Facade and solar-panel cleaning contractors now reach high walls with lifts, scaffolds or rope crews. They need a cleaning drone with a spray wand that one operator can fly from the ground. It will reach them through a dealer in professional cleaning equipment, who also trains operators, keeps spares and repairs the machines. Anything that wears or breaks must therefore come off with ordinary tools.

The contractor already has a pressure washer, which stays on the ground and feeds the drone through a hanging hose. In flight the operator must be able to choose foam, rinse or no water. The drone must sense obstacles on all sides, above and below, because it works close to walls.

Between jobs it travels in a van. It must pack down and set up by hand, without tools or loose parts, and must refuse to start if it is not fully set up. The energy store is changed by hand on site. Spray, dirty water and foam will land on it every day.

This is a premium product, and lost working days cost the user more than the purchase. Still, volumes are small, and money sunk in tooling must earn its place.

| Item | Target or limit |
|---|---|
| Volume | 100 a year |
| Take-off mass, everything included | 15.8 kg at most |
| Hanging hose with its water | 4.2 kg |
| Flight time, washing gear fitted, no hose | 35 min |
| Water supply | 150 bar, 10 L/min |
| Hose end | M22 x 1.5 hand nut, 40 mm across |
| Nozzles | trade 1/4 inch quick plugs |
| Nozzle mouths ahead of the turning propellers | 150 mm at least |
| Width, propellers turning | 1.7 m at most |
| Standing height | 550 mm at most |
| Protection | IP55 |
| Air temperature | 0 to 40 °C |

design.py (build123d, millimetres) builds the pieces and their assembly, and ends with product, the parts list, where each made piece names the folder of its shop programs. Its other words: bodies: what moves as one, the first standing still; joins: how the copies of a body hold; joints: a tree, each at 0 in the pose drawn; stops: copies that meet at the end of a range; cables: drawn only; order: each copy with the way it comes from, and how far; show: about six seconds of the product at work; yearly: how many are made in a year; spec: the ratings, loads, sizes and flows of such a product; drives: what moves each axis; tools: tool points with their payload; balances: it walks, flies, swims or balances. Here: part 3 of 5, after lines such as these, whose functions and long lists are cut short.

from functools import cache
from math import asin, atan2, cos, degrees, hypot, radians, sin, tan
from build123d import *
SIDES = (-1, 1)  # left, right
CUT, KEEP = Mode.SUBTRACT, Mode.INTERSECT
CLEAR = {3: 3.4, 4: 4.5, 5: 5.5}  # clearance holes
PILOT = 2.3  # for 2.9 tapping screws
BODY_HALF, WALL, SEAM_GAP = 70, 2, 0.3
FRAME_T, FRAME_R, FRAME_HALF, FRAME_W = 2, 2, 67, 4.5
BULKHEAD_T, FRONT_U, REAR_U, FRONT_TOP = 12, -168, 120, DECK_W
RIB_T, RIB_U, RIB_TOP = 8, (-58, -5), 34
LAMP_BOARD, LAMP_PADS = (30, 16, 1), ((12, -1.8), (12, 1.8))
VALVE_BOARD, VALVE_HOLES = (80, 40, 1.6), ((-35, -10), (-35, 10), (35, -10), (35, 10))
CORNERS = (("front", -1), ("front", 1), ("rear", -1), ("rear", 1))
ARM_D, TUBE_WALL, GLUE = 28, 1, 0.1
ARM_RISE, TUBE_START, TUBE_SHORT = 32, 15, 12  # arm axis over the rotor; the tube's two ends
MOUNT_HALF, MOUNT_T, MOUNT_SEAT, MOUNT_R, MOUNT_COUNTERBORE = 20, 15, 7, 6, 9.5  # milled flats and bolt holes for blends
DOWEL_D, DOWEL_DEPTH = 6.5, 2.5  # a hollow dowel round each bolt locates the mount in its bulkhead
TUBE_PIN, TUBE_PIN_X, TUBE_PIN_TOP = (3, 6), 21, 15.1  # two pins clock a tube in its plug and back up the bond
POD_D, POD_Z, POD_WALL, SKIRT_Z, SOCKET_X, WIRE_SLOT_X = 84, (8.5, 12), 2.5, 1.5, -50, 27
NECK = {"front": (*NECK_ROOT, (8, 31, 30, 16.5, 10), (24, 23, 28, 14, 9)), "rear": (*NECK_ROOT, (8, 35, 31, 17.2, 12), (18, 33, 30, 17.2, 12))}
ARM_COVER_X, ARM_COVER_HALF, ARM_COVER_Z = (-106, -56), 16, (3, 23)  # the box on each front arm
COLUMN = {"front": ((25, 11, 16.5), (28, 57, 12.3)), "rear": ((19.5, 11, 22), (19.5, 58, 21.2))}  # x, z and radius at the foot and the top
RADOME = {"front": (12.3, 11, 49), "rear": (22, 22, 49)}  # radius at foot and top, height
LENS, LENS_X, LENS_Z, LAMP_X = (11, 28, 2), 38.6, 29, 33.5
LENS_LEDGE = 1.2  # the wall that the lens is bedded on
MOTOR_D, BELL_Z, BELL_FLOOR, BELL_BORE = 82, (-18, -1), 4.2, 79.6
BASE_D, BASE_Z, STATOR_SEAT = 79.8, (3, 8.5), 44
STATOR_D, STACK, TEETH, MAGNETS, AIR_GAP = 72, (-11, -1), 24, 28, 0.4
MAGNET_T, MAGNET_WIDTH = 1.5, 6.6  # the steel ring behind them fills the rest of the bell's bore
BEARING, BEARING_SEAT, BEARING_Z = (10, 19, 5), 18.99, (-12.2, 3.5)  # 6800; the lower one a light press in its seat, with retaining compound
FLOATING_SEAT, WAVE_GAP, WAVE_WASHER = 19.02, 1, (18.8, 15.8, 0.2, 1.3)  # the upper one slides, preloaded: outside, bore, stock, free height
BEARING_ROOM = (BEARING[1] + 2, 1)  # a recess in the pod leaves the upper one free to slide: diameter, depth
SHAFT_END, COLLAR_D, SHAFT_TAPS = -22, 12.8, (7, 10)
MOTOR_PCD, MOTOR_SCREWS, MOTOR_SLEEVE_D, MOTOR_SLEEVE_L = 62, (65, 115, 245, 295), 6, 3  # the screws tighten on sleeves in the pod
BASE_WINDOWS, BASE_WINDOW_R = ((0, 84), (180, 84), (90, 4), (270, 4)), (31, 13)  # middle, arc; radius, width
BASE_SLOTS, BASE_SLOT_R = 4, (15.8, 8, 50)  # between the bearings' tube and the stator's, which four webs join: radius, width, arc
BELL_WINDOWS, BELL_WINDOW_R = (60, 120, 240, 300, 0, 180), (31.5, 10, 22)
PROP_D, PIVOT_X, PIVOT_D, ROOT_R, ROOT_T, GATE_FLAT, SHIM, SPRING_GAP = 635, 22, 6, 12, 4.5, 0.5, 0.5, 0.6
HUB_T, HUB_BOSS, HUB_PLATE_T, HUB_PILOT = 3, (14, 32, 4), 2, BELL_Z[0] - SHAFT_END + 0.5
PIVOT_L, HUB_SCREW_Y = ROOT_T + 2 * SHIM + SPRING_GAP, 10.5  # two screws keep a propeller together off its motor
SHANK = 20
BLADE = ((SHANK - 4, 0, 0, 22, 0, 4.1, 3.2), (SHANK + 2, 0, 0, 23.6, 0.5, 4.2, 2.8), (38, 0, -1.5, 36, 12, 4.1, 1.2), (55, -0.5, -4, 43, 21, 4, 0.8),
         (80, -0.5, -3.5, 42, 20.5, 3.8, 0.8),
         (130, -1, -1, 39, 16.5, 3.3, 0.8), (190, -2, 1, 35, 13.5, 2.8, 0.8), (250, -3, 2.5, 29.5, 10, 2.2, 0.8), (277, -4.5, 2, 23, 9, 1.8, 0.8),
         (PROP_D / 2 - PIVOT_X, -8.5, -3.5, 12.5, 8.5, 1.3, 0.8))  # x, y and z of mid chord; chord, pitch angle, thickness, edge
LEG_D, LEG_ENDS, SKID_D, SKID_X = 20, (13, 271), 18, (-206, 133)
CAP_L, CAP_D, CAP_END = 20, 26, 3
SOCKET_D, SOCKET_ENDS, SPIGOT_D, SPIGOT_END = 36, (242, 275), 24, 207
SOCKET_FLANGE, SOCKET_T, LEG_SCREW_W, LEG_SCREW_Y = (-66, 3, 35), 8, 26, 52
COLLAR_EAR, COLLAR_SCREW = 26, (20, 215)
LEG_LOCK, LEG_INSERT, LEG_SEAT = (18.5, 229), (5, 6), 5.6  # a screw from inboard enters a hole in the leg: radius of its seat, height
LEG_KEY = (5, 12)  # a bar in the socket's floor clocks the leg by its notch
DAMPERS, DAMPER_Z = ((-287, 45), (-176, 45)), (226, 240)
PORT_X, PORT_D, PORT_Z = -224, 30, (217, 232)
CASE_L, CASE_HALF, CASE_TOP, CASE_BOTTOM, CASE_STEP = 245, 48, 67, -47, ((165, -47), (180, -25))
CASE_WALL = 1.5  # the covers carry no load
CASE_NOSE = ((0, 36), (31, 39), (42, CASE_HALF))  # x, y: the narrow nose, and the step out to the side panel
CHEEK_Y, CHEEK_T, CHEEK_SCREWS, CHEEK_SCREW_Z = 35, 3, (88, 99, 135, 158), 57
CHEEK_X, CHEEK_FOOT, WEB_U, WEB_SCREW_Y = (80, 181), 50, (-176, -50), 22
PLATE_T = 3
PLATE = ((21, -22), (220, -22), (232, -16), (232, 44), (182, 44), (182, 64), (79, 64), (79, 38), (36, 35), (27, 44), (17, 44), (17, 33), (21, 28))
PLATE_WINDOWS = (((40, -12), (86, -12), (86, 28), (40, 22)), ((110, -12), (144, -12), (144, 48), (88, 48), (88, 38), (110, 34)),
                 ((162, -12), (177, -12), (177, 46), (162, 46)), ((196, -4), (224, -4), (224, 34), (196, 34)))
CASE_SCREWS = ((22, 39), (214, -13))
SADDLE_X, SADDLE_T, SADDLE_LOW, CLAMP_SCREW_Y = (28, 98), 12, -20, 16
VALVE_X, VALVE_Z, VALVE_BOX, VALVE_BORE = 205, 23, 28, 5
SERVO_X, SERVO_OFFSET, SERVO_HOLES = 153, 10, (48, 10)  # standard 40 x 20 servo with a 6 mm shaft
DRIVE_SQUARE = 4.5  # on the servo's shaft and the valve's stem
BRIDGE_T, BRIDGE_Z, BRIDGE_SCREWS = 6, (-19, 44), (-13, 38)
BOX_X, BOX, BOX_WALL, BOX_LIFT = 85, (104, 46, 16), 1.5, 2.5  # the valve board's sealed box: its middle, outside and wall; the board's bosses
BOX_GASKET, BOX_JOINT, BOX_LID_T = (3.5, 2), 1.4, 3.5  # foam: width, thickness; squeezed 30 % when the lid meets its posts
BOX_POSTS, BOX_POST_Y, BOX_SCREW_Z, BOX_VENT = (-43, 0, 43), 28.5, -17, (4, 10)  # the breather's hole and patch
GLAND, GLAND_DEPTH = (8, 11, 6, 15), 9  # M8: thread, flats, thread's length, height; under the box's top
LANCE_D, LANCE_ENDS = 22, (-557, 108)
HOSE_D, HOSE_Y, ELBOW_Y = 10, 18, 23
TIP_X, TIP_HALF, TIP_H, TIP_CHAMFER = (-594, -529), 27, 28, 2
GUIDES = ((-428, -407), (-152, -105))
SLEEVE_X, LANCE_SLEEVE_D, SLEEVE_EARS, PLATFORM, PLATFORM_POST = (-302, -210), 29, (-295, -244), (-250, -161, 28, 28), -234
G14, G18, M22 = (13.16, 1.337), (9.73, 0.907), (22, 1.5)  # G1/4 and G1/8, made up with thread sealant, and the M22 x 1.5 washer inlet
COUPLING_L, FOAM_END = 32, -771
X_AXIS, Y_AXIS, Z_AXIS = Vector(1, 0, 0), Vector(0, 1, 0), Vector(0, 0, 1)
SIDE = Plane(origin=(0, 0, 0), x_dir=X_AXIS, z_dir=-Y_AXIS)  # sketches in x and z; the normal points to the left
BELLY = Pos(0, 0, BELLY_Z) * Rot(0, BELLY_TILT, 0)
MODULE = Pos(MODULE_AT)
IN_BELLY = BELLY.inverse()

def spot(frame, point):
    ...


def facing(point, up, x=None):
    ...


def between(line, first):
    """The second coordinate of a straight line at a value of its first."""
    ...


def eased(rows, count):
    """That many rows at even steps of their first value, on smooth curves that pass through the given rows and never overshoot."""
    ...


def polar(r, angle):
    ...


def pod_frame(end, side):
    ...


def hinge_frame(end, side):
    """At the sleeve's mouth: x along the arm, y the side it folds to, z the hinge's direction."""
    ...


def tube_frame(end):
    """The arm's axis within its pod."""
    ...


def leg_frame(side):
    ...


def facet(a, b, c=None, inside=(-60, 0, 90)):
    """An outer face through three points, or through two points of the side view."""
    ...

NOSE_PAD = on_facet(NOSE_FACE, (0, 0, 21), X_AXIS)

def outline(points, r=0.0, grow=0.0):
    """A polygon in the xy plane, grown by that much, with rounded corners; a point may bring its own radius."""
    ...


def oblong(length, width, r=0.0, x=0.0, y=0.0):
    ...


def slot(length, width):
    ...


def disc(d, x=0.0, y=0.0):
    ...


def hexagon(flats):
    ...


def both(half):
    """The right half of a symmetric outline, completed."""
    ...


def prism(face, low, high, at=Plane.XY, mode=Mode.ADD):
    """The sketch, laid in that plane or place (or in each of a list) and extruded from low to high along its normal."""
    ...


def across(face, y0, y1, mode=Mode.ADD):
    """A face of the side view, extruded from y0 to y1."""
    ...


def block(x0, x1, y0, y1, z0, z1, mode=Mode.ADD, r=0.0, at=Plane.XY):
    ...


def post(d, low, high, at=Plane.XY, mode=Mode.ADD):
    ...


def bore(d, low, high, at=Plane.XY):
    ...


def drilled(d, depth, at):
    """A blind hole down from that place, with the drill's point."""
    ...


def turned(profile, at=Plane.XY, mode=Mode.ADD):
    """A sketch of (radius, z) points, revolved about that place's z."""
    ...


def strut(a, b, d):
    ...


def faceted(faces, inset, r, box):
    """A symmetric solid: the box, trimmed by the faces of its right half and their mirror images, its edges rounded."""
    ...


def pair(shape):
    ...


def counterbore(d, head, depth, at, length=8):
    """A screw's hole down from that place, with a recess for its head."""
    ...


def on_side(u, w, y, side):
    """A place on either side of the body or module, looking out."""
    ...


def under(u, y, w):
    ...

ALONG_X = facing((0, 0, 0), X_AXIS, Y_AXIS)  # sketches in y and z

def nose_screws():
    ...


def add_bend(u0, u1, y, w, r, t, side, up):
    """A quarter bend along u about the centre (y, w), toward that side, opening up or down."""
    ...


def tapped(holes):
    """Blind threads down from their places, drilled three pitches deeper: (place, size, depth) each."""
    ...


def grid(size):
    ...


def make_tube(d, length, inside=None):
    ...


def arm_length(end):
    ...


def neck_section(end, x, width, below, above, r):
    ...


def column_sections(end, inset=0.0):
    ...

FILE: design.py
def pod_room(end):
    """What is hollow in a pod: the column with rails for the lamp board and a flat behind the lens, the neck, the tube's socket and the motor's wire ways."""
    seat = ARM_D / 2 + GLUE
    with BuildPart() as room:
        loft(column_sections(end, POD_WALL), ruled=True)
        prism([oblong(4.2, 14, 0, LAMP_X + 0.5, s * (LAMP_BOARD[1] / 2 + 5.5)) for s in SIDES], 0, LENS_Z + 11, mode=CUT)
        block(LENS_X - LENS_LEDGE, POD_D / 2, -POD_D / 2, POD_D / 2, 0, LENS_Z + LENS[1] / 2 + 2, CUT)
        prism(oblong(LAMP_BOARD[0] + 20, LAMP_BOARD[1] + 0.3, 0, 10), 0, LAMP_BOARD[2] + 0.2, LAMP_AT)
        loft([neck_section(end, x + POD_WALL * k, width - 2 * POD_WALL, ARM_RISE - 14, above - POD_WALL, r - POD_WALL)
              for (x, width, _, above, r), k in zip(NECK[end][4::2], (1, -1))], ruled=True)
        turned([(0, SOCKET_X - 2), (seat + 0.6, SOCKET_X - 2), (seat + 0.6, SOCKET_X), (seat, SOCKET_X + 0.6), (seat, -TUBE_SHORT),
                (seat - 3, -TUBE_SHORT), (seat - 3, -4), (0, -4)], tube_frame(end) * ALONG_X)
        prism([disc(18), Pos(WIRE_SLOT_X, 0) * Rot(0, 0, 90) * slot(18, 9)], POD_Z[0] - 1, 17)
        post(BEARING_ROOM[0], POD_Z[0] - 1, POD_Z[0] + BEARING_ROOM[1])
    return room.part


def motor_screws():
    return [polar(MOTOR_PCD / 2, a) for a in MOTOR_SCREWS]


LENS_AT = facing((LENS_X, 0, LENS_Z), X_AXIS, Z_AXIS)
LAMP_AT = facing((LAMP_X, 0, LENS_Z), X_AXIS, Z_AXIS)
RIVET_X, RIVET_GRIP = -42, 4
RIVET_SEAT = ARM_D / 2 - TUBE_WALL - 0.3 + RIVET_GRIP


def make_pod(end):
    with BuildPart() as pod:
        turned([(0, POD_Z[0]), (BASE_D / 2 + 0.15, POD_Z[0]), (BASE_D / 2 + 0.15, SKIRT_Z), (POD_D / 2, SKIRT_Z),
                (POD_D / 2, POD_Z[1], 2.5), (0, POD_Z[1])])
        counterbore(MOTOR_SLEEVE_D + 0.2, 8.4, POD_Z[1] - POD_Z[0] - MOTOR_SLEEVE_L, [Pos(x, y, POD_Z[1]) for x, y in motor_screws()], 4)
        loft(column_sections(end), ruled=True)
        lens = Solid.extrude(LENS_AT * slot(LENS[1] + 0.3, LENS[0] + 0.3),
                             (6, 0, 0)), Solid.extrude(LENS_AT * slot(LENS[1] - 3, LENS[0] - 3), (-3.2, 0, 0))
        add(lens, mode=CUT)
        neck = loft([neck_section(end, *row) for row in eased(NECK[end], 12)], mode=Mode.PRIVATE)
        add(neck.split(Plane.XY.offset(POD_Z[0] + 1), Keep.TOP))
        add(pod_room(end), mode=CUT)
        turned([(0, 0), (1.55, 0), (1.55, RIVET_SEAT), (3.3, RIVET_SEAT), (3.3, 20), (0, 20)],
               [tube_frame(end) * on_side(RIVET_X, 0, 0, s) for s in SIDES], CUT)
    return pod.part


def tube_place(end, side):
    return pod_frame(end, side) * tube_frame(end) * ALONG_X * Pos(0, 0, -TUBE_SHORT - arm_length(end))


def make_arm_tube(end, side):
    """The angle between the pod's rivets and the plug's pins sets the rotor's cant."""
    with BuildPart() as tube:
        add(make_tube(ARM_D, arm_length(end)))
        bore(3.1, -20, 20, facing((0, 0, arm_length(end) + TUBE_SHORT + RIVET_X), X_AXIS))
        bore(TUBE_PIN[0] + 0.05, -20, 20, tube_place(end, side).inverse() * hinge_frame(end, side) * Pos(TUBE_PIN_X, 0))
    return tube.part


def make_arm_cover():
    (x0, x1), (low, top) = ARM_COVER_X, ARM_COVER_Z
    section = outline(both([(ARM_COVER_HALF - 2, low), (ARM_COVER_HALF, low + 6, 3), (ARM_COVER_HALF, top, 2.5)]))
    with BuildPart() as cover:
        prism(section, x0, x1, ALONG_X)
        block(x0 + WALL, x1 - WALL, 4 - ARM_COVER_HALF, ARM_COVER_HALF - 4, low, top - WALL, CUT, 2)
        bore(ARM_D + GLUE, x0, x1, ALONG_X)
    return cover.part


def make_radome(end):
    foot, top, height = RADOME[end]
    spigot = COLUMN[end][-1][2] - 2.6
    shelf = 8 if end == "rear" else None
    with BuildPart() as radome:
        turned([(spigot - 1.5, -5), (spigot - 0.4, -5), (spigot, -4), (spigot, 0), (foot, 0, 0 if foot == COLUMN[end][-1][2] else 1),
                (top, height, 2.5), (0, height), (0, height - 1.6), (top - 1.6, height - 1.6), (foot - 1.6, 5), (spigot - 1.5, 2)])
        if not shelf:
            block(-1.5, 0, -foot + 2, foot - 2, 6, height - 1)
    return radome.part


def make_satellite_antenna():
    with BuildPart() as antenna:
        turned([(0, -38), (3, -38), (3, -34), (16, -34), (16, -30), (14, -30), (14, 0), (0, 0)])
    return antenna.part


def make_lamp_lens():
    with BuildPart() as lens:
        prism(slot(LENS[1], LENS[0]), 0, LENS[2])
    return lens.part


def arc_slot(radius, width, middle, arc):
    with BuildSketch(mode=Mode.PRIVATE) as sketch:
        SlotArc(Edge.make_circle(radius, start_angle=middle - arc / 2, end_angle=middle + arc / 2), width)
    return sketch.face()


def base_windows():
    return [arc_slot(*BASE_WINDOW_R, middle, arc) for middle, arc in BASE_WINDOWS]


def base_slots():
    radius, width, arc = BASE_SLOT_R
    return [arc_slot(radius, width, 360 / BASE_SLOTS * k, arc) for k in range(BASE_SLOTS)]


def base_profile():
    seat, low, outer = STATOR_SEAT / 2 - 0.02, BEARING_Z[0], BEARING_SEAT / 2
    outside = [(seat - 0.5, low), (seat, low + 0.5), (seat, STACK[1]), (seat + 1.5, STACK[1]), (seat + 1.5, BASE_Z[0]), (BASE_D / 2, BASE_Z[0]),
               (BASE_D / 2, BASE_Z[1] - 0.5), (BASE_D / 2 - 0.5, BASE_Z[1])]
    upper, step = FLOATING_SEAT / 2, BEARING_Z[1] - WAVE_GAP
    inside = [(upper + 0.3, BASE_Z[1]), (upper, BASE_Z[1] - 0.3), (upper, step), (outer - 1, step), (outer - 1, low + BEARING[2]),
              (outer, low + BEARING[2]), (outer, low + 0.3), (outer + 0.3, low)]
    return outside, inside


def make_motor_base():
    outside, inside = base_profile()
    with BuildPart() as base:
        turned([*outside, *inside])
        prism([*base_windows(), *(disc(4, x, y) for x, y in motor_screws())], BASE_Z[0] - 1, BASE_Z[1], mode=CUT)
        prism(base_slots(), BEARING_Z[0], BASE_Z[1], mode=CUT)
    return base.part


BELL_INSIDE = BELL_Z[0] + BELL_FLOOR


def bell_profile():
    r, seat, shaft = MOTOR_D / 2, BELL_BORE / 2, BEARING[0] / 2
    outside = [(r - 2, BELL_Z[0]), (r, BELL_Z[0] + 2), (r, BELL_Z[1])]
    inside = [(seat, BELL_Z[1]), (seat, STACK[0] - 0.5), (seat - 1.4, STACK[0] - 0.5), (seat - 1.4, BELL_INSIDE), (shaft, BELL_INSIDE),
              (shaft, BELL_Z[0])]
    return outside, inside


def bell_windows():
    radius, width, arc = BELL_WINDOW_R
    return [arc_slot(radius, width, middle, arc + 8) for middle in BELL_WINDOWS]


def bell_holes():
    return [polar(18, a) for a in (60, 120, 240, 300)]


BELL_HOLE_D = 11


def make_motor_bell():
    outside, inside = bell_profile()
    with BuildPart() as bell:
        turned([*outside, *inside])
        prism([*bell_windows(), *(disc(BELL_HOLE_D, x, y) for x, y in bell_holes()), *(disc(4, s * PIVOT_X) for s in SIDES)], BELL_Z[0],
              BELL_INSIDE, mode=CUT)
    return bell.part


SHAFT_TOP = BASE_Z[1] - 0.2


def shaft_profile():
    r, press = BEARING[0] / 2, BEARING[0] / 2 + 0.015
    return [(r - 0.5, SHAFT_END), (r - 0.03, SHAFT_END + 0.5), (r - 0.03, BELL_Z[0] - 0.1), (press, BELL_Z[0] + 0.3), (press, BELL_INSIDE),
            (COLLAR_D / 2, BELL_INSIDE), (COLLAR_D / 2, BEARING_Z[0]), (r, BEARING_Z[0]), (r, SHAFT_TOP - 0.5), (r - 0.5, SHAFT_TOP)]


def make_motor_shaft():
    with BuildPart() as shaft:
        turned([(0, SHAFT_END), *shaft_profile(), (0, SHAFT_TOP)])
        tapped([(Pos(0, 0, SHAFT_TOP), 4, SHAFT_TAPS[0]), (under(0, 0, SHAFT_END), 4, SHAFT_TAPS[1])])
    return shaft.part


RINGS = {"Bearing spacer": (COLLAR_D, BEARING[0] + 0.2, BEARING_Z[1] - BEARING_Z[0] - BEARING[2]), "Shaft cap": (COLLAR_D, CLEAR[4], 2),
         "Pivot sleeve": (PIVOT_D + 0.03, 4.2, HUB_T + PIVOT_L), "Motor sleeve": (MOTOR_SLEEVE_D, 4.2, MOTOR_SLEEVE_L),
         "Leg sleeve": (MOTOR_SLEEVE_D, 4.2, LEG_SEAT), "Mount dowel": (DOWEL_D - 0.02, 5.2, MOUNT_SEAT + FRAME_T + DOWEL_DEPTH - 0.5)}  # outside, bore, length


def make_ring(outside, inside, length):
    with BuildPart() as ring:
        post(outside, 0, length)
        bore(inside, 0, length)
    return ring.part


def make_wave_washer():
    outside, inside, t, height = WAVE_WASHER
    wave = lambda d: Edge.make_spline([(*polar(d / 2, a), (height - t) * (1 + cos(radians(3 * a))) / 2) for a in range(0, 360, 10)], periodic=True)
    with BuildPart() as washer:
        add(Solid.extrude(Face.make_surface_from_curves(wave(outside), wave(inside)), (0, 0, t)))
    return washer.part


def make_stator_core():
    r = STATOR_D / 2
    with BuildPart() as core:
        with BuildSketch(Plane.XY.offset(STACK[0])):
            Circle(r)
            Circle(r - 1.3, mode=CUT)
            with PolarLocations(r, TEETH, 180 / TEETH):
                Rectangle(5, 1.8, mode=CUT)
            with PolarLocations(r - 6.5, TEETH):
                Rectangle(11.6, 3)
            Circle(STATOR_SEAT / 2 + 2.6)
            Circle(STATOR_SEAT / 2, mode=CUT)
        extrude(amount=STACK[1] - STACK[0])
    return core.part


COIL_RISE = 2.2


def make_stator_winding():
    stack, middle = STACK[1] - STACK[0], sum(STACK) / 2
    with BuildPart() as winding:
        prism(disc(55).cut(disc(51)).face(), STACK[1] + 0.6, STACK[1] + COIL_RISE + 0.3)  # the links between the coils
        coil = oblong(6.2, stack + 2 * COIL_RISE, 2, 0, middle).cut(oblong(3, stack, 0, 0, middle)).face()
        prism(coil, 25.2, 34.2, [Rot(0, 0, 360 / TEETH * k) * ALONG_X for k in range(TEETH)])
    return winding.part


def make_magnet_ring():
    r = STATOR_D / 2 + AIR_GAP
    with BuildPart() as ring:
        with BuildSketch(Plane.XY.offset(STACK[0] - 0.5)):
            Circle(BELL_BORE / 2 - 0.02)
            Circle(r + MAGNET_T, mode=CUT)
            with PolarLocations(r, MAGNETS):
                Rectangle(MAGNET_T + 0.2, MAGNET_WIDTH, align=(Align.MIN, Align.CENTER))
        extrude(amount=BELL_Z[1] - STACK[0] + 0.5)
    return ring.part


# Propellers

def hub_outline():
    return outline(both([(0, -20, 14), (PIVOT_X + 11, -9, 7), (PIVOT_X + 11, 9, 7), (0, 20, 14)]))


def make_propeller_hub():
    """The two pivot screws go on into the bell and carry the torque, so that neither hand of rotor undoes the middle screw."""
    with BuildPart() as hub:
        prism(hub_outline(), -HUB_T, 0)
        prism(oblong(*HUB_BOSS), -HUB_T - PIVOT_L, -HUB_T)
        bore(BEARING[0], -HUB_PILOT, 0)
        bore(CLEAR[4], -HUB_T - PIVOT_L, 0)
        bore(PIVOT_D, -HUB_T, 0, [Pos(s * PIVOT_X, 0) for s in SIDES])
        bore(3, -HUB_T - PIVOT_L, 0, [Pos(0, s * HUB_SCREW_Y) for s in SIDES])
    return hub.part


def make_hub_plate():
    with BuildPart() as plate:
        prism([slot(2 * PIVOT_X + 16, 16), oblong(12, 2 * HUB_SCREW_Y + 10, 4)], 0, HUB_PLATE_T)
        bore(CLEAR[3], 0, HUB_PLATE_T, [Pos(0, s * HUB_SCREW_Y) for s in SIDES])
        for x in (-1, 0, 1):
            bore(CLEAR[4], 0, HUB_PLATE_T, Pos(x * PIVOT_X, 0))
    return plate.part


DISC_SPRING = (12.5, 6.2, 0.35, 0.8)  # DIN 2093 C 12.5: outside, bore, stock and free height; 120 N in its gap


def make_disc_spring():
    outside, inside, t, height = DISC_SPRING
    with BuildPart() as spring:
        turned([(inside / 2, 0), (outside / 2, height - t), (outside / 2, height), (inside / 2, t)])
    return spring.part


def blade_swing():
    """The angle at which a blade's shank meets the hub's boss."""
    x, y = HUB_BOSS[0] / 2 - HUB_BOSS[2] - PIVOT_X, HUB_BOSS[1] / 2 - HUB_BOSS[2]
    return round(degrees(atan2(y, x) - asin((ROOT_R + HUB_BOSS[2]) / hypot(x, y))), 1)


CHORD = (0, 0.04, 0.14, 0.3, 0.5, 0.75, 1)  # from the leading edge
FULLNESS = (0, 0.45, 0.85, 1, 0.88, 0.5, 0)
CAMBER, BLADE_SECTIONS = 0.03, 29


def blade_curve(row, face):
    """Points of the upper (1) or lower (-1) face of one aerofoil, or of its camber line (0)."""
    x, y, z, chord, pitch, thick, edge = row
    camber, (run, rise) = CAMBER * chord * min(pitch / 8, 1), polar(chord, pitch)
    return [Vector(x, y + run * (0.5 - c), z + rise * (0.5 - c) + camber * 4 * c * (1 - c) + face * (edge + (thick - edge) * f) / 2)
            for c, f in zip(CHORD, FULLNESS)]


def aerofoil(row):
    upper, lower = blade_curve(row, 1), blade_curve(row, -1)[::-1]
    steps = [c ** 0.5 for c in CHORD]
    return Wire([Edge.make_spline(upper, parameters=steps), Edge.make_line(upper[-1], lower[0]),
                 Edge.make_spline(lower, parameters=[1 - s for s in steps[::-1]]), Edge.make_line(lower[-1], upper[0])])


@cache
def blade_loft():
    return Solid.make_loft([aerofoil(row) for row in eased(BLADE, BLADE_SECTIONS)])


def blade_root():
    return outline([(-ROOT_R, -ROOT_R, ROOT_R - 0.1), (SHANK, -ROOT_R), (SHANK, ROOT_R),
                    (-ROOT_R, ROOT_R, ROOT_R - 0.1)]).cut(disc(PIVOT_D + 0.2), oblong(2, 10, 0, -ROOT_R + GATE_FLAT - 1)).face()


def make_blade(hand):
    with BuildPart() as blade:
        add(blade_loft())
        prism(blade_root(), -ROOT_T / 2, ROOT_T / 2)
        if hand < 0:
            mirror(about=Plane.XZ, mode=Mode.REPLACE)
    return blade.part


# Legs

def leg_sleeves(side):
    """On the frame, under each of a socket's screws."""
    return [place for u in RIB_U for place in (on_side(u, LEG_SCREW_W, FRAME_HALF, side), under(u, side * LEG_SCREW_Y, FRAME_W))]


def make_leg_socket(side):
    u0, u1, top = SOCKET_FLANGE
    leg = IN_BELLY * leg_frame(1)
    with BuildPart() as socket:
        across(oblong(u1 - u0, top + 2, 5, (u0 + u1) / 2, top / 2 - 1), FRAME_HALF, FRAME_HALF + SOCKET_T)
        fillet(socket.edges().group_by(Axis.Y)[-1], 2)
        block(u0, u1, LEG_SCREW_Y - 7, FRAME_HALF + 3, -2, FRAME_W, r=3)
        r = SOCKET_D / 2
        turned([(0, SPIGOT_END), (SPIGOT_D / 2 - 0.5, SPIGOT_END), (SPIGOT_D / 2, SPIGOT_END + 1), (SPIGOT_D / 2, SOCKET_ENDS[0]),
                (r - 1.5, SOCKET_ENDS[0]), (r, SOCKET_ENDS[0] + 14, 20), (r, SOCKET_ENDS[1] + 12, 12), (0, SOCKET_ENDS[1] + 12)], leg)
        block(-100, 40, 0, FRAME_HALF, FRAME_W, 80, CUT)
        turned([(0, SPIGOT_END), (LEG_D / 2 + 0.6, SPIGOT_END), (LEG_D / 2, SPIGOT_END + 0.6), (LEG_D / 2, SOCKET_ENDS[0] - 12),
                (LEG_D / 2 + 0.15, SOCKET_ENDS[0] - 10), (LEG_D / 2 + 0.15, LEG_ENDS[1]), (0, LEG_ENDS[1])], leg, CUT)
        key = outline(both([(LEG_KEY[0] / 2, 1), (LEG_KEY[0] / 2, 1 - LEG_KEY[1]), (LEG_KEY[0] / 2 - 1, -LEG_KEY[1])]))
        prism(key, -LEG_D / 2 - 1, LEG_D / 2 + 1, leg * Pos(0, 0, LEG_ENDS[1]) * ALONG_X)
        block(-20, 20, -0.75, 0.75, SPIGOT_END, SOCKET_ENDS[0] - 5, CUT, at=leg)
        bore(CLEAR[4], 0, SPIGOT_D, leg * on_side(0, LEG_LOCK[1], 0, -1))
        prism(Rot(0, 0, 90) * slot(8, 3), 15, r + 0.3, leg * on_side(0, SOCKET_ENDS[0] + 7, 0, 1))  # the mark that the leg is lined up with
        bore(MOTOR_SLEEVE_D + 0.2, -1, LEG_SEAT, leg_sleeves(1))
        bore(8.2, LEG_SEAT, 12, leg_sleeves(1))
        if side < 0:
            mirror(about=Plane.XZ, mode=Mode.REPLACE)
    return socket.part


def make_leg_tube():
    length = LEG_ENDS[1] - LEG_ENDS[0]
    with BuildPart() as tube:
        add(make_tube(LEG_D, length))
        prism(oblong(LEG_KEY[0] + 0.4, 2 * (LEG_KEY[1] + 1.5), 1.5, 0, length), -LEG_D, LEG_D, ALONG_X, CUT)
        bore(4.3, -LEG_D, LEG_D, on_side(0, LEG_LOCK[1] - LEG_ENDS[0], 0, 1))
    return tube.part


EAR_HALF = 6


def make_leg_collar():
    x, z = COLLAR_SCREW
    with BuildPart() as collar:
        turned([(0, SPIGOT_END - 3), (14, SPIGOT_END - 3), (15.5, z + 8), (16.5, SOCKET_ENDS[0] - 0.3), (0, SOCKET_ENDS[0] - 0.3)])
        across(oblong(2 * COLLAR_EAR, 16, 3, 0, z), -EAR_HALF, EAR_HALF)
        post(10, 0, LEG_LOCK[0], on_side(0, LEG_LOCK[1], 0, 1))
        bore(LEG_INSERT[0], 0, LEG_LOCK[0], on_side(0, LEG_LOCK[1], 0, 1))
        turned([(0, SPIGOT_END - 4), (LEG_D / 2 + 0.3, SPIGOT_END - 4), (LEG_D / 2 + 0.3, SPIGOT_END - 0.5), (SPIGOT_D / 2, SPIGOT_END - 0.5),
                (SPIGOT_D / 2, SOCKET_ENDS[0]), (0, SOCKET_ENDS[0])], mode=CUT)
        block(0, 30, -0.75, 0.75, SPIGOT_END - 4, SOCKET_ENDS[0], CUT)
        bore(CLEAR[4], -10, 10, on_side(x, z, 0, 1))
        prism(hexagon(7.2), EAR_HALF - 2.5, 10, on_side(x, z, 0, 1) * Rot(0, 0, 30), CUT)
    return collar.part


def make_skid_tee():
    """The leg is bonded both in the neck and on a solid spigot, which share the moment of a landing on the skid's end."""
    r, neck, spigot = SKID_D / 2 + 2.2, LEG_D / 2 + 2, LEG_D / 2 - TUBE_WALL - 0.1
    with BuildPart() as tee:
        turned([(0, -20), (r - 0.8, -20), (r, -17), (r, 17), (r - 0.8, 20), (0, 20)], ALONG_X)
        post(2 * neck, 0, 39)
        across(outline(both([(18, 0), (18, 8), (neck - 1, 12, 9), (neck - 1, 24)])), -7, 7)
        bore(SKID_D + 0.2, -21, 21, ALONG_X)
        turned([(spigot, LEG_ENDS[0]), (LEG_D / 2 + 0.1, LEG_ENDS[0]), (LEG_D / 2 + 0.1, 40), (0, 40), (0, 34), (spigot - 1, 34), (spigot, 32)], mode=CUT)
    return tee.part


def make_skid_cap():
    r, grip = CAP_D / 2, SKID_D / 2 - 0.25
    ribs = [p for z in (0, 4, 8) for p in ((r - 1.2, z), (r, z + 0.7), (r, z + 2.1), (r - 1.2, z + 2.8))]
    with BuildPart() as cap:
        turned([(0, 0), *ribs, (r - 1.2, CAP_L - 1), (r - 2, CAP_L), (grip + 0.8, CAP_L), (grip, CAP_L - 1.5), (grip, CAP_END), (0, CAP_END)])
    return cap.part


# Nose bracket: about the payload port's axis, on the floor. Its struts are round

PORT = Pos(PORT_X, 0, 0)
EYE_T = 3


def dampers():
    return [(x - PORT_X, s * y) for x, y in DAMPERS for s in SIDES]


def make_nose_bracket():
    pad = PORT.inverse() * BELLY * NOSE_PAD
    (x0, y0), (x1, y1), z = dampers()[1], dampers()[3], DAMPER_Z[1] + EYE_T
    with BuildPart() as bracket:
        for side in SIDES:
            high, low, fore, aft = (spot(pad, (side * 24, 0, 3)) + Vector(0, 0, 8), spot(pad, (side * 24, 0, 3)) - Vector(0, 0, 12),
                                    Vector(x0 + 8, side * (y0 - 1), z - 1), Vector(x1 - 7, side * y1, z - 0.5))
            knee = low + Vector(1, side * 17, -22)
            for a, b, d in ((high, fore, 5), (low, fore + (high - fore) * 0.1, 4.4), (high + (fore - high) * 0.45, low + (fore - low) * 0.36, 4),
                            (low, knee, 5), (knee, aft, 4.6), (knee, low + (fore - low) * 0.5, 4)):
                strut(a, b, d)
            with Locations(knee):
                Sphere(3.2)
            for x, y, toward in ((x0, y0, 4), (x1, y1, -4)):
                prism(Pos(x + toward, side * y) * slot(21, 13), z - EYE_T, z + 1)
        prism(oblong(58, 30, 4), 0, 3, pad)
        prism(oblong(70, 44), -10, 0, pad, CUT)
        for x, y in dampers():
            bore(CLEAR[3], z - 5, z + 5, Pos(x, y))
            bore(8, z, z + 12, Pos(x, y))
            bore(15, z - 12, z - EYE_T, Pos(x, y))
        for place in nose_screws():
            bore(3.2, -1, 4, PORT.inverse() * BELLY * place)
    return bracket.part


def make_damped_plate():
    top = DAMPER_Z[0]
    with BuildPart() as plate:
        post(PORT_D + 10, top - 6, top + 4)
        for x, y in dampers():
            prism(Rot(0, 0, degrees(atan2(y, x))) * Pos(hypot(x, y) / 2, 0) * slot(hypot(x, y) + 9, 9), top - EYE_T, top)
            post(13, top - EYE_T, top, Pos(x, y))
            bore(CLEAR[3], top - 5, top + 1, Pos(x, y))
        bore(PORT_D + 0.2, top - 7, top + 5)
    return plate.part


def make_damper():
    h = DAMPER_Z[1] - DAMPER_Z[0]
    with BuildPart() as damper:
        turned([(0, 0), (4.5, 0), (4.5, 1.5), (8.5, h / 2, 5), (4.5, h - 1.5), (4.5, h), (1.5, h), (1.5, h + 12), (0, h + 12)])
        bore(3, 0, 6)
    return damper.part


def make_payload_port():
    with BuildPart() as port:
        turned([(0, PORT_Z[0] + 4), (9, PORT_Z[0] + 4), (9, PORT_Z[0]), (PORT_D / 2 + 3, PORT_Z[0]), (PORT_D / 2 + 3, DAMPER_Z[0] - 6),
                (PORT_D / 2, DAMPER_Z[0] - 6), (PORT_D / 2, PORT_Z[1], 2), (0, PORT_Z[1])])
    return port.part


def make_payload_plug():
    with BuildPart() as plug:
        turned([(0, PORT_Z[0] - 7), (13, PORT_Z[0] - 7, 2), (13, PORT_Z[0]), (9, PORT_Z[0]), (9, PORT_Z[0] + 3.5), (0, PORT_Z[0] + 3.5)])
        post(6, -19, -8, Pos(0, 0, PORT_Z[0] - 3.6) * ALONG_X)
    return plug.part


# Washing module

@cache
def case_skin(inset=0.0):
    face = lambda *points: facet(*points, inside=(120, 0, 10))
    h, top, low = CASE_HALF, CASE_TOP, CASE_BOTTOM
    faces = [face((0, 0), (0, 1)), face((CASE_L, 0), (CASE_L, 1)), face((0, top), (1, top)), face((0, low), (1, low)),
             face((0, h, 0), (1, h, 0), (0, h, 1)),
             face((0, 43), (52, top)), face((0, -38), (45, low)), face((222, top), (CASE_L, 60)), face((0, 32, 0), (0, 32, 1), (14, h, 0)),
             face((CASE_L, 34, 0), (CASE_L, 34, 1), (222, h, 0)),
             face((0, h, 38), (1, h, 38), (0, 33, top)), face((0, h, low + 10), (1, h, low + 10), (0, h - 8, low))]
    skin = faceted(faces, inset, 1.5 + WALL, (-20, 300, -80, 100))
    (x0, z0), (x1, z1) = CASE_STEP
    step = outline([(x0 - 7.5, z0 - 10), (x1, z1, 4), (226, z1, 4), (CASE_L + 19, z1 + 14), (CASE_L + 19, z0 - 10)], grow=inset)
    nose = outline([*((x, between(line, x)) for line, x in ((CASE_NOSE[:2], -10), (CASE_NOSE[:2], CASE_NOSE[1][0]), (CASE_NOSE[1:], 55))), (-10, 70)], grow=inset)
    return skin.cut(Solid.extrude(Pos(0, 60, 0) * SIDE.location * step, (0, -120, 0)), *pair(Solid.extrude(Pos(0, 0, -80) * nose, (0, 0, 180))))


BOX_AT = under(BOX_X, 0, SADDLE_LOW - 0.3)  # on the box's top; z looks down
LEAD_HOLE = (0, BOX_AT.position.Z - GLAND_DEPTH)  # y, z where the payload lead enters the housing's nose


def make_module_cover(side):
    plate = CHEEK_Y
    with BuildPart() as cover:
        add(case_skin())
        add(case_skin(CASE_WALL), mode=CUT)
        ledge = Solid.make_box(CHEEK_X[1] - CHEEK_X[0] + 8, 20, 30, Plane((CHEEK_X[0] - 4, plate + 0.3, CHEEK_FOOT - 6)))
        add(ledge.intersect(case_skin(0.5)).solids())
        block(CHEEK_X[0] - 2, CHEEK_X[1] + 2, plate - PLATE_T - 0.3, 60, CHEEK_FOOT - 4, 90, CUT)
        for x, z in CASE_SCREWS:
            boss = Solid.make_cylinder(5, 20, Plane(on_side(x, z, plate, 1)))
            add(boss.intersect(case_skin(0.5)).solids())
            bore(CLEAR[3], -1, 20, on_side(x, z, plate, 1))
            bore(6.5, 3, 20, on_side(x, z, plate, 1))
        split(bisect_by=Plane.XZ.offset(-0.1), keep=Keep.BOTTOM)
        bore(LANCE_D + 1, -1, 4, ALONG_X)
        prism(oblong(2 * HOSE_Y + HOSE_D + 1.4, HOSE_D + 1.4, 5.6, 0, VALVE_Z), -1, 4, ALONG_X, CUT)
        bore(5, -1, 4, Pos(0, *LEAD_HOLE) * ALONG_X)
        bore(46, CASE_L - 4, CASE_L + 1, Pos(0, 0, VALVE_Z) * ALONG_X)  # room for the supply hose's hand nut
        bore(5, CASE_BOTTOM - 1, CASE_BOTTOM + 3, [Pos(x, 0) for x in (50, 155)])  # drains
        if side < 0:
            mirror(about=Plane.XZ, mode=Mode.REPLACE)
    return cover.part


BRACKET_R = 3
WEB_W = FRAME_W - CHEEK_T


def in_belly(x, z):
    """A point of the module's side view in the body's."""
    p = spot(IN_BELLY * MODULE, (x, 0, z))
    return p.X, p.Z


def cheek():
    """The flat part of one cheek of the module's bracket, below its bend."""
    top, (x0, x1) = WEB_W - BRACKET_R, CHEEK_X
    face = outline([(WEB_U[0], top, 0), (WEB_U[0], top - 8, 2), (-153, top - 12, 4), in_belly(x0, CHEEK_FOOT + 14), in_belly(x0, CHEEK_FOOT),
                    in_belly(x1, CHEEK_FOOT), in_belly(x1, 84), (WEB_U[1], top - 8, 1), (WEB_U[1], top, 0)], 3)
    windows = [[(91, 66), (126, 66), (126, 101), (98, 107)], [(134, 66), (158, 66), (163, 80), (172, 82), (172, 91), (134, 99)]]
    holes = [disc(CLEAR[4], *in_belly(x, CHEEK_SCREW_Z)) for x in CHEEK_SCREWS]
    return face.cut(*(outline([in_belly(*p) for p in w], 3) for w in windows), *holes, disc(12, *in_belly(171, 70))).face()


def web():
    face = oblong(WEB_U[1] - WEB_U[0], 2 * (CHEEK_Y - BRACKET_R), 0, sum(WEB_U) / 2)
    return face.cut(oblong(80, 40, 8, sum(WEB_U) / 2), *(disc(CLEAR[4], u, s * WEB_SCREW_Y) for u in (FRONT_U, RIB_U[0]) for s in SIDES)).face()


def make_module_bracket():
    with BuildPart() as bracket:
        prism(web(), WEB_W, FRAME_W)
        for side in SIDES:
            add_bend(*WEB_U, CHEEK_Y - BRACKET_R, WEB_W - BRACKET_R, BRACKET_R, CHEEK_T, side, -1)
            across(cheek(), side * CHEEK_Y, side * (CHEEK_Y + CHEEK_T))
    return bracket.part


PLATE_INSIDE = CHEEK_Y - PLATE_T
BRIDGE_X = {"servo": SERVO_X - BRIDGE_T / 2, "valve": VALVE_X - VALVE_BOX / 2 - BRIDGE_T / 2}
SADDLE_SCREWS = (-15, -6)
PLATE_HOLES = [*((x, z) for x in SADDLE_X for z in SADDLE_SCREWS), *((x, z) for x in BRIDGE_X.values() for z in BRIDGE_SCREWS)]
BOX_SCREWS = [(BOX_X + x, BOX_SCREW_Z) for x in BOX_POSTS[::2]]
CLINCH = {3: (4.2, 6.3, 1.5), 4: (5.4, 7.9, 2)}  # shank, body and its height


def side_plate_face():
    return outline(PLATE, 3).cut(*(outline(p, 3) for p in PLATE_WINDOWS), *(disc(CLEAR[3], x, z) for x, z in (*PLATE_HOLES, *BOX_SCREWS)),
                                 *(disc(CLINCH[4][0], x, CHEEK_SCREW_Z) for x in CHEEK_SCREWS)).face()


def make_side_plate():
    with BuildPart() as plate:
        prism(side_plate_face(), 0, PLATE_T)
        bore(3, 0, PLATE_T, [Pos(x, z) for x, z in CASE_SCREWS])
    return plate.part


def saddle_face():
    return outline(both([(PLATE_INSIDE, SADDLE_LOW), (PLATE_INSIDE, -0.5)]), 1).cut(disc(LANCE_D)).face()


def saddle_holes():
    return [*((on_side(0, z, PLATE_INSIDE, s), 3, 7) for z in SADDLE_SCREWS for s in SIDES),
            *((Pos(0, s * CLAMP_SCREW_Y, -0.5), 4, 7) for s in SIDES)]


def make_tube_saddle():
    with BuildPart() as saddle:
        prism(saddle_face(), -SADDLE_T / 2, SADDLE_T / 2, ALONG_X)
        tapped(saddle_holes())
    return saddle.part


CAP_TOP = LANCE_D / 2 + 3


def cap_face():
    return outline(both([(CLAMP_SCREW_Y + 5, 0.5, 0), (CLAMP_SCREW_Y + 5, CAP_TOP, 1)])).cut(disc(LANCE_D)).face()


def make_tube_cap():
    with BuildPart() as cap:
        prism(cap_face(), -SADDLE_T / 2, SADDLE_T / 2, ALONG_X)
        for side in SIDES:
            bore(CLEAR[4], 0, CAP_TOP, Pos(0, side * CLAMP_SCREW_Y))
    return cap.part


LID_SCREWS = [Pos(x, s * BOX_POST_Y) for x in BOX_POSTS for s in SIDES]
GLANDS = [facing((s * BOX[0] / 2, 0, GLAND_DEPTH), X_AXIS * s, Y_AXIS) for s in SIDES]


def box_rim(inset):
    return oblong(BOX[0] - 2 * inset, BOX[1] - 2 * inset, 4 - inset)

def make_valve_box():
    """It hangs between the side plates with its mouth down. All its screws stand in blind holes, so only the two glands pass its wall."""
    height, bosses, lug = BOX[2], [Pos(x, y) for x, y in VALVE_HOLES], BOX_AT.position.Z - BOX_SCREW_Z
    with BuildPart() as case:
        prism(box_rim(0), 0, height)
        prism(box_rim(BOX_WALL - BOX_GASKET[0]), height - 1, height)
        block(-3.5, 3.5, -3.5, 3.5, height - 9, height + BOX_JOINT, r=2, at=LID_SCREWS)
        block(-1, 1, -BOX_POST_Y, BOX_POST_Y, height - 9, height, at=[Pos(x, 0) for x in BOX_POSTS])
        for x in BOX_POSTS[::2]:
            for side in SIDES:
                block(x - 3.5, x + 3.5, side * (BOX[1] / 2 - 1), side * PLATE_INSIDE, lug - 3.5, height - 6, r=1)
                bore(PILOT, -8, 0, on_side(x, lug, PLATE_INSIDE, side))
        prism(box_rim(BOX_WALL), BOX_WALL, height, mode=CUT)
        post(6.5, -6, BOX_WALL + BOX_LIFT, bosses)
        bore(PILOT, -4.6, BOX_WALL + BOX_LIFT, bosses)
        bore(PILOT, height - 7.5, height + BOX_JOINT, LID_SCREWS)
        bore(GLAND[0] + 0.2, -BOX_WALL, 0, GLANDS)
    return case.part


def make_box_gasket():
    with BuildPart() as gasket:
        prism(box_rim(BOX_WALL - BOX_GASKET[0]), 0, BOX_GASKET[1])
        prism(box_rim(BOX_WALL), 0, BOX_GASKET[1], mode=CUT)
    return gasket.part


def make_box_lid():
    with BuildPart() as lid:
        prism(box_rim(BOX_WALL - BOX_GASKET[0] - 0.5), 0, BOX_LID_T)
        prism(Rot(0, 0, 90) * slot(2 * BOX_POST_Y + 7, 9), 0, BOX_LID_T, [Pos(x, 0) for x in BOX_POSTS])
        bore(3.2, 0, BOX_LID_T, LID_SCREWS)
        bore(BOX_VENT[0], 0, BOX_LID_T)
    return lid.part


def make_gland(lead):
    d, flats, length, height = GLAND
    with BuildPart() as gland:
        turned([(0, -length), (d / 2, -length), (d / 2, 0), (flats / 2 - 0.5, 0), (flats / 2 - 0.5, height, 2.5), (0, height)])
        prism(hexagon(flats), 0, 3)
        prism(hexagon(flats), 6, height - 4)
        bore(lead, -length, height)
    return gland.part


VALVE_SCREWS = ((-9, -9), (9, 9))
SERVO_Z = VALVE_Z - SERVO_OFFSET
SERVO_SCREWS = [(y, SERVO_Z + z) for z, y in grid(SERVO_HOLES)]


def bridge_face(kind):
    """A cross piece between the side plates, notched for the hoses."""
    low, high = BRIDGE_Z
    face = outline(both([(PLATE_INSIDE, low, 1), (PLATE_INSIDE, low + 12, 1), (16, low + 16, 4), (15, high - 12, 4), (PLATE_INSIDE, high - 11, 1),
                         (PLATE_INSIDE, high, 1)]))
    return face.cut(oblong(21, 43, 2.2, 0, SERVO_Z)).face() if kind == "servo" else face.cut(oblong(18, 18, 4, 0, -2)).face()


def bridge_holes():
    return [(on_side(0, z, PLATE_INSIDE, s), 3, 7) for z in BRIDGE_SCREWS for s in SIDES]


def bridge_bores(kind):
    """y, z and diameter of the holes along the lance: the servo's threads, or the valve's stem and screws."""
    return [(y, z, 3) for y, z in SERVO_SCREWS] if kind == "servo" else [(0, VALVE_Z, 9), *((y, VALVE_Z + z, CLEAR[3]) for y, z in VALVE_SCREWS)]


def make_bridge(kind):
    with BuildPart() as bridge:
        prism(bridge_face(kind), -BRIDGE_T / 2, BRIDGE_T / 2, ALONG_X)
        for y, z, d in bridge_bores(kind):
            bore(d, -BRIDGE_T, BRIDGE_T, Pos(0, y, z) * ALONG_X)
        tapped(bridge_holes())
    return bridge.part


BALL_D, STEM_D, STEM_L, PORT_L = 11, 6, 18, 7
STEM_WALL = 5  # the body's end round the stem takes the plug's thrust on a PTFE washer; washer, seals and the body's joint are not drawn
VALVE = Pos(VALVE_X, 0, VALVE_Z)


def make_valve_body():
    half = VALVE_BOX / 2
    with BuildPart() as body:
        prism(oblong(VALVE_BOX, VALVE_BOX, 2), -half, half + 6, ALONG_X)
        bore(STEM_D + 0.04, -half, 0, ALONG_X)
        bore(BALL_D + 0.04, STEM_WALL - half, BALL_D / 2, ALONG_X)
        bore(VALVE_BORE, 0, half + 6, ALONG_X)
        bore(G14[0], half - 4, half + 6, ALONG_X)
        for side in SIDES:
            bore(VALVE_BORE, 0, half, on_side(0, 0, 0, side))
            bore(G18[0], half - PORT_L, half, on_side(0, 0, 0, side))
        for y, z in VALVE_SCREWS:
            bore(3, -half, -half + 7, Pos(0, y, z) * ALONG_X)
    return body.part


def round_square():
    """What a shaft loses to its driving square."""
    return disc(2 * STEM_D).cut(oblong(DRIVE_SQUARE, DRIVE_SQUARE)).face()


def make_valve_plug():
    half = VALVE_BOX / 2
    shoulder = STEM_WALL - half + 0.02
    with BuildPart() as plug:
        turned([(0, -half - STEM_L), (STEM_D / 2, -half - STEM_L), (STEM_D / 2, shoulder), (BALL_D / 2, shoulder),
                (BALL_D / 2, BALL_D / 2 - 0.02), (0, BALL_D / 2 - 0.02)], ALONG_X)
        bore(VALVE_BORE, -VALVE_BORE / 2 - 0.2, BALL_D, ALONG_X)
        bore(VALVE_BORE - 0.2, 0, BALL_D, on_side(0, 0, 0, -1))
        prism(round_square(), -half - STEM_L, -half - 8.5, ALONG_X, CUT)
    return plug.part


SERVO_SHAFT_X, COUPLER_BORE = (SERVO_X + 11, SERVO_X + 16), DRIVE_SQUARE + 0.04
COUPLER_X, COUPLER_D, COUPLER_SCREWS = (SERVO_SHAFT_X[0] + 0.5,
                                        VALVE_X - VALVE_BOX / 2 - BRIDGE_T - 3), 14, (SERVO_SHAFT_X[0] + 3, VALVE_X - VALVE_BOX / 2 - STEM_L + 4.5)


def make_servo_case():
    with BuildPart() as case:
        prism(oblong(20, 40, 1.5, 0, SERVO_Z), SERVO_X - 27, SERVO_X + 9, ALONG_X)
        prism(oblong(19, 54, 1.5, 0, SERVO_Z), SERVO_X, SERVO_X + 2.5, ALONG_X)
        post(13, SERVO_X + 9, SERVO_SHAFT_X[0], Pos(0, 0, VALVE_Z) * ALONG_X)
        bore(6.04, SERVO_SHAFT_X[0] - 5, SERVO_SHAFT_X[0], Pos(0, 0, VALVE_Z) * ALONG_X)
        for y, z in SERVO_SCREWS:
            bore(CLEAR[3], SERVO_X, SERVO_X + 2.5, Pos(0, y, z) * ALONG_X)
    return case.part


def make_servo_shaft():
    with BuildPart() as shaft:
        post(6, SERVO_SHAFT_X[0] - 5, SERVO_SHAFT_X[1] + 1, Pos(0, 0, VALVE_Z) * ALONG_X)
        prism(round_square(), SERVO_SHAFT_X[0] + 0.2, SERVO_SHAFT_X[1] + 1, Pos(0, 0, VALVE_Z) * ALONG_X, CUT)
    return shaft.part


def make_coupler():
    length = COUPLER_X[1] - COUPLER_X[0]
    with BuildPart() as coupler:
        post(COUPLER_D, 0, length)
        prism(oblong(COUPLER_BORE, COUPLER_BORE), 0, length, mode=CUT)
        for x in COUPLER_SCREWS:
            bore(3, 0, COUPLER_D, facing((0, 0, x - COUPLER_X[0]), Y_AXIS))
    return coupler.part


def make_inlet():
    with BuildPart() as inlet:
        turned([(VALVE_BORE / 2, -9), (G14[0] / 2, -9), (G14[0] / 2, 0), (M22[0] / 2, 0), (M22[0] / 2, 19), (M22[0] / 2 - 1, 20), (7, 20), (7, 9),
                (VALVE_BORE / 2, 6)])
        prism(hexagon(24).cut(disc(20)).face(), 0, 6)
    return inlet.part


BARB_D, BARB_L, FERRULE_D, FERRULE_L = 5.6, 14, 12.6, 17


BANJO_HALF, BANJO_H, BANJO_REACH = 8, 13, ELBOW_Y - VALVE_BOX / 2


def make_elbow():
    """A banjo's eye, about the valve's side: z looks out of the port, x is the lance's."""
    with BuildPart() as elbow:
        prism(oblong(2 * BANJO_HALF, 2 * BANJO_HALF, 4), 0, BANJO_H)
        post(BARB_D, -BANJO_HALF - BARB_L, 0, Pos(0, 0, BANJO_REACH) * ALONG_X)
        bore(G18[0] + 0.04, 0, BANJO_H)
        bore(12.4, BANJO_REACH - 2.2, BANJO_REACH + 2.2)
        bore(4, -BANJO_HALF - BARB_L, 0, Pos(0, 0, BANJO_REACH) * ALONG_X)
    return elbow.part


def make_banjo_bolt():
    """A straight key reaches it through the side plate's window, so the hose need not turn."""
    with BuildPart() as bolt:
        post(G18[0], 0.5 - PORT_L, BANJO_H)
        post(14, BANJO_H, BANJO_H + 4)
        prism(hexagon(6), BANJO_H + 0.5, BANJO_H + 4, mode=CUT)
        bore(4.4, -PORT_L, BANJO_REACH + 2.2)
        bore(4, -6, 6, Pos(0, 0, BANJO_REACH) * ALONG_X)
    return bolt.part


TAIL_HEX = 4


def make_hose_tail():
    with BuildPart() as tail:
        turned([(2, -8), (G18[0] / 2, -8), (G18[0] / 2, 1), (BARB_D / 2, 1), (BARB_D / 2, TAIL_HEX + BARB_L), (2, TAIL_HEX + BARB_L)])
        prism(hexagon(11).cut(disc(4)).face(), 0, TAIL_HEX)
    return tail.part


def make_hose(side):
    start, end, lift = TIP_X[1] + TAIL_HEX, VALVE_X - BANJO_HALF, GUIDES[1][1] + 2
    path = [Edge.make_line((start, side * HOSE_Y, 0), (lift, side * HOSE_Y, 0)),
            Edge.make_bezier((lift, side * HOSE_Y, 0), (lift + 35, side * HOSE_Y, 0), (-45, side * HOSE_Y, VALVE_Z), (-4, side * HOSE_Y, VALVE_Z)),
            Edge.make_line((-4, side * HOSE_Y, VALVE_Z), (40, side * HOSE_Y, VALVE_Z)),
            Edge.make_bezier((40, side * HOSE_Y, VALVE_Z), (65, side * HOSE_Y, VALVE_Z), (95, side * ELBOW_Y, VALVE_Z),
                             (120, side * ELBOW_Y, VALVE_Z)),
            Edge.make_line((120, side * ELBOW_Y, VALVE_Z), (end, side * ELBOW_Y, VALVE_Z))]
    with BuildPart() as hose:
        sweep(Pos(start, side * HOSE_Y, 0) * ALONG_X * disc(HOSE_D).cut(disc(BARB_D)).face(), Wire(path))
        ferrule = disc(FERRULE_D).cut(disc(HOSE_D - 2)).face()
        prism(ferrule, start + 0.3, start + FERRULE_L, Pos(0, side * HOSE_Y, 0) * ALONG_X)
        prism(ferrule, end - FERRULE_L, end - 0.3, Pos(0, side * ELBOW_Y, VALVE_Z) * ALONG_X)
    return hose.part


def guide_section():
    return outline(both([(TIP_HALF - TIP_CHAMFER, -TIP_H / 2), (TIP_HALF, TIP_CHAMFER - TIP_H / 2), (TIP_HALF, TIP_H / 2 - TIP_CHAMFER),
                         (TIP_HALF - TIP_CHAMFER, TIP_H / 2)]))


TIP_PORTS = {"front": (G14, 11), "rear": (G18, 9)}  # thread, depth
TIP_SOCKET, TIP_HOLLOW = TIP_X[1] - LANCE_ENDS[0], (18, 53)


def make_tip_block():
    """About the middle of its rear face; z points aft."""
    length = TIP_X[1] - TIP_X[0]
    with BuildPart() as tip:
        prism(guide_section(), -length, 0)
        bore(LANCE_D + GLUE, -TIP_SOCKET, 0)
        drilled(*TIP_HOLLOW, Location())
        for side in SIDES:
            bore(VALVE_BORE, -length, 0, Pos(side * HOSE_Y, 0))
            for name, mouth in (("rear", Pos(side * HOSE_Y, 0)), ("front", under(side * HOSE_Y, 0, -length))):
                (d, pitch), depth = TIP_PORTS[name]
                bore(d, -depth, 0, mouth)
                drilled(round(d - pitch, 1), depth + 3 * pitch, mouth)
    return tip.part


def make_hose_guide(length):
    with BuildPart() as guide:
        prism(outline(both([(12, -14), (TIP_HALF - 2, -11), (TIP_HALF, -8), (TIP_HALF, 8), (TIP_HALF - 2, 11), (12, 14)]), 1.5), 0, length)
        chamfer(guide.edges().filter_by(Plane.XY), 1)
        bore(LANCE_D + 0.2, 0, length)
        for side in SIDES:
            bore(HOSE_D + 0.5, 0, length, Pos(side * HOSE_Y, 0))
            prism(outline([(side * (HOSE_Y + a), z) for a, z in ((-4.3, 0), (-4.3, -7), (-6, -15), (6, -15), (4.3, -7), (4.3, 0))]),
                  0, length, mode=CUT)  # the hose clips in from below
    return guide.part


SLEEVE_EAR_Z = -19


def make_lance_sleeve():
    with BuildPart() as sleeve:
        post(LANCE_SLEEVE_D, *SLEEVE_X, ALONG_X)
        for x in SLEEVE_EARS:
            across(oblong(12, 13, 3, x, SLEEVE_EAR_Z + 2), -5, 5)
        block(PLATFORM_POST - 8, PLATFORM_POST + 8, -6, 6, 10, PLATFORM[3], r=3)
        bore(LANCE_D, *SLEEVE_X, ALONG_X)
        bore(HOSE_D + 0.5, *SLEEVE_X, [Pos(0, s * HOSE_Y) * ALONG_X for s in SIDES])
        block(*SLEEVE_X, -0.6, 0.6, -30, 0, CUT)
        for x in SLEEVE_EARS:
            bore(CLEAR[3], -6, 6, on_side(x, SLEEVE_EAR_Z, 0, 1))
        for x in SIDES:
            bore(PILOT, PLATFORM[3] - 10, PLATFORM[3], Pos(PLATFORM_POST + 4 * x, 0))
    return sleeve.part


def make_platform():
    x0, x1, width, z = PLATFORM
    with BuildPart() as platform:
        prism(outline([(x0, -width / 2), (x1, 5 - width / 2), (x1, width / 2 - 5), (x0, width / 2)], 4), z, z + 3)
        for x, low in ((x0 + 4, LANCE_SLEEVE_D / 2 + 0.3), (x1 - 20, LANCE_D / 2 + 0.3)):
            turned([(0, low), (3, low), (2, low + 4), (2, z - 3), (3.5, z + 0.5), (0, z + 0.5)], Pos(x, 0))
        for x in SIDES:
            bore(3.2, z, z + 3, Pos(PLATFORM_POST + 4 * x, 0))
    return platform.part


def make_coupling():
    """A 1/4 inch quick coupling; z points to the nozzle."""
    with BuildPart() as coupling:
        turned([(VALVE_BORE / 2, -10), (G14[0] / 2, -10), (G14[0] / 2, 0), (8, 0), (8, 10), (10, 10), (10, 14), (9.2, 15), (9.2, 24), (10, 25),
                (10, COUPLING_L - 2), (8, COUPLING_L),
                (5.95, COUPLING_L), (5.95, 26), (5.5, 25.2), (5.5, 24.2), (5.95, 24), (5.95, 12), (VALVE_BORE / 2, 12)])
        prism(hexagon(17).cut(disc(14)).face(), 0, 8)
    return coupling.part


PLUG_PROFILE = ((5.4, 12), (5.9, 13), (5.9, 24), (5.45, 24.2), (5.45, 25.2), (5.9, 26), (5.9, COUPLING_L + 1))  # 1/4 inch quick plug
JET = 1.15


def make_rinse_nozzle():
    with BuildPart() as nozzle:
        turned([(2, 12), *PLUG_PROFILE, (10.5, COUPLING_L + 1), (10.5, COUPLING_L + 9), (8, COUPLING_L + 14), (4, COUPLING_L + 14),
                (4, COUPLING_L + 8), (JET / 2, COUPLING_L + 8), (JET / 2, COUPLING_L + 6), (2, COUPLING_L + 4)])
    return nozzle.part


FOAM_START = 65


def make_foam_stem():
    with BuildPart() as stem:
        turned([(2, 12), *PLUG_PROFILE, (5.9, 44), (G14[0] / 2, 44), (G14[0] / 2, FOAM_START + 9), (2, FOAM_START + 9)])
        prism(hexagon(17).cut(disc(10)).face(), 44, FOAM_START)
    return stem.part


def make_foam_nozzle():
    length = TIP_X[0] - FOAM_END - FOAM_START
    with BuildPart() as nozzle:
        turned([(G14[0] / 2, 0), (14, 0), (16.5, 5), (16.5, 9), (15.5, 10), (16, 44), (16.6, 46), (16.6, 49), (15.4, 51), (15.4, 62), (16, 63),
                (16, 66), (14.4, 68), (13.6, length - 3), (11.5, length), (9, length), (9, 30), (0.65, 16), (0.65, 13), (2, 10), (G14[0] / 2, 10)])
        for side in SIDES:
            bore(3, 0, 20, facing((0, 0, 34), (0, side, 0)))  # air for the foam
    return nozzle.part


# Standard parts

HEADS = {"ISO4762": {3: (5.5, 3, 2.5), 4: (7, 4, 3), 5: (8.5, 5, 4)}, "ISO7380": {3: (5.7, 1.65, 2), 4: (7.6, 2.2, 2.5)},
         "TAPPING": {2.9: (5.5, 2.4, 1.6)}, "ISO4026": {3: (0, 0, 1.5)}}


@cache
def make_screw(name):
    kind, size = name.split()
    d, length = map(float, size.lstrip("M").split("x"))
    head, height, key = HEADS[kind][d]
    tip = [(0, -length), (0.3, -length),
           (d / 2, 0.8 * d - length)] if kind == "TAPPING" else [(0, -length), (0.38 * d, -length), (d / 2, 0.12 * d - length)]
    crown = {"ISO4762": [(head / 2, 0), (head / 2, 0.9 * height), (0.45 * head, height)],
             "ISO7380": [(head / 2, 0), (head / 2, 0.15 * height), (0.4 * head, 0.6 * height), (0.22 * head, height)],
             "TAPPING": [(head / 2, 0), (head / 2, 0.55 * height), (0.33 * head, height)], "ISO4026": []}[kind]
    with BuildPart() as screw:
        turned([*tip, (d / 2, 0), *crown, (0, height)])
        prism(hexagon(key), height - 0.5 * d * (0.7 if kind == "ISO7380" else 1), height, mode=CUT)
    return screw.part


def make_nut(d, flats, height):
    with BuildPart() as nut:
        prism(hexagon(flats), 0, height)
        bore(d, 0, height)
    return nut.part


def make_clinch_nut(d):
    shank, body, height = CLINCH[d]
    with BuildPart() as nut:
        turned([(d / 2, -0.9), (shank / 2, -0.9), (shank / 2, 0), (body / 2, 0), (body / 2, height), (d / 2, height)])
    return nut.part


def make_insert(d):
    with BuildPart() as insert:
        post(LEG_INSERT[0], -LEG_INSERT[1], 0)
        bore(d, -LEG_INSERT[1], 0)
    return insert.part


def make_o_ring(inside, cord):
    with BuildPart() as ring:
        Torus((inside + cord) / 2, cord / 2)
    return ring.part


def make_lock_nut(d, flats, height, crown):
    with BuildPart() as nut:
        prism(hexagon(flats), 0, height)
        turned([(0, height), (0.47 * flats, height), (0.4 * flats, crown), (0, crown)])
        bore(d, 0, crown)
    return nut.part


def make_dowel(d, length):
    with BuildPart() as dowel:
        turned([(0, 0), (0.4 * d, 0), (d / 2, 0.1 * d), (d / 2, length - 0.1 * d), (0.4 * d, length), (0, length)])
    return dowel.part


def make_rivet(d, grip):
    head = [(d / 2, 0), (0.87 * d, 0), (0.6 * d, 0.4 * d), (0, 0.55 * d)]
    with BuildPart() as rivet:
        turned([*((r, -grip - z) for r, z in head[::-1]), *head])
    return rivet.part

# Where each copy stands

def on_body(*spots):
    return [BELLY * place for place in spots]


def on_module(*spots):
    return [MODULE * place for place in spots]


def at_each(frames, *spots):
    return [frame * place for frame in frames for place in spots]


def up(z):
    return Pos(0, 0, z)


FLIP = Rot(180, 0, 0)
HINGES = [hinge_frame(*corner) for corner in CORNERS]
PODS = [pod_frame(*corner) for corner in CORNERS]
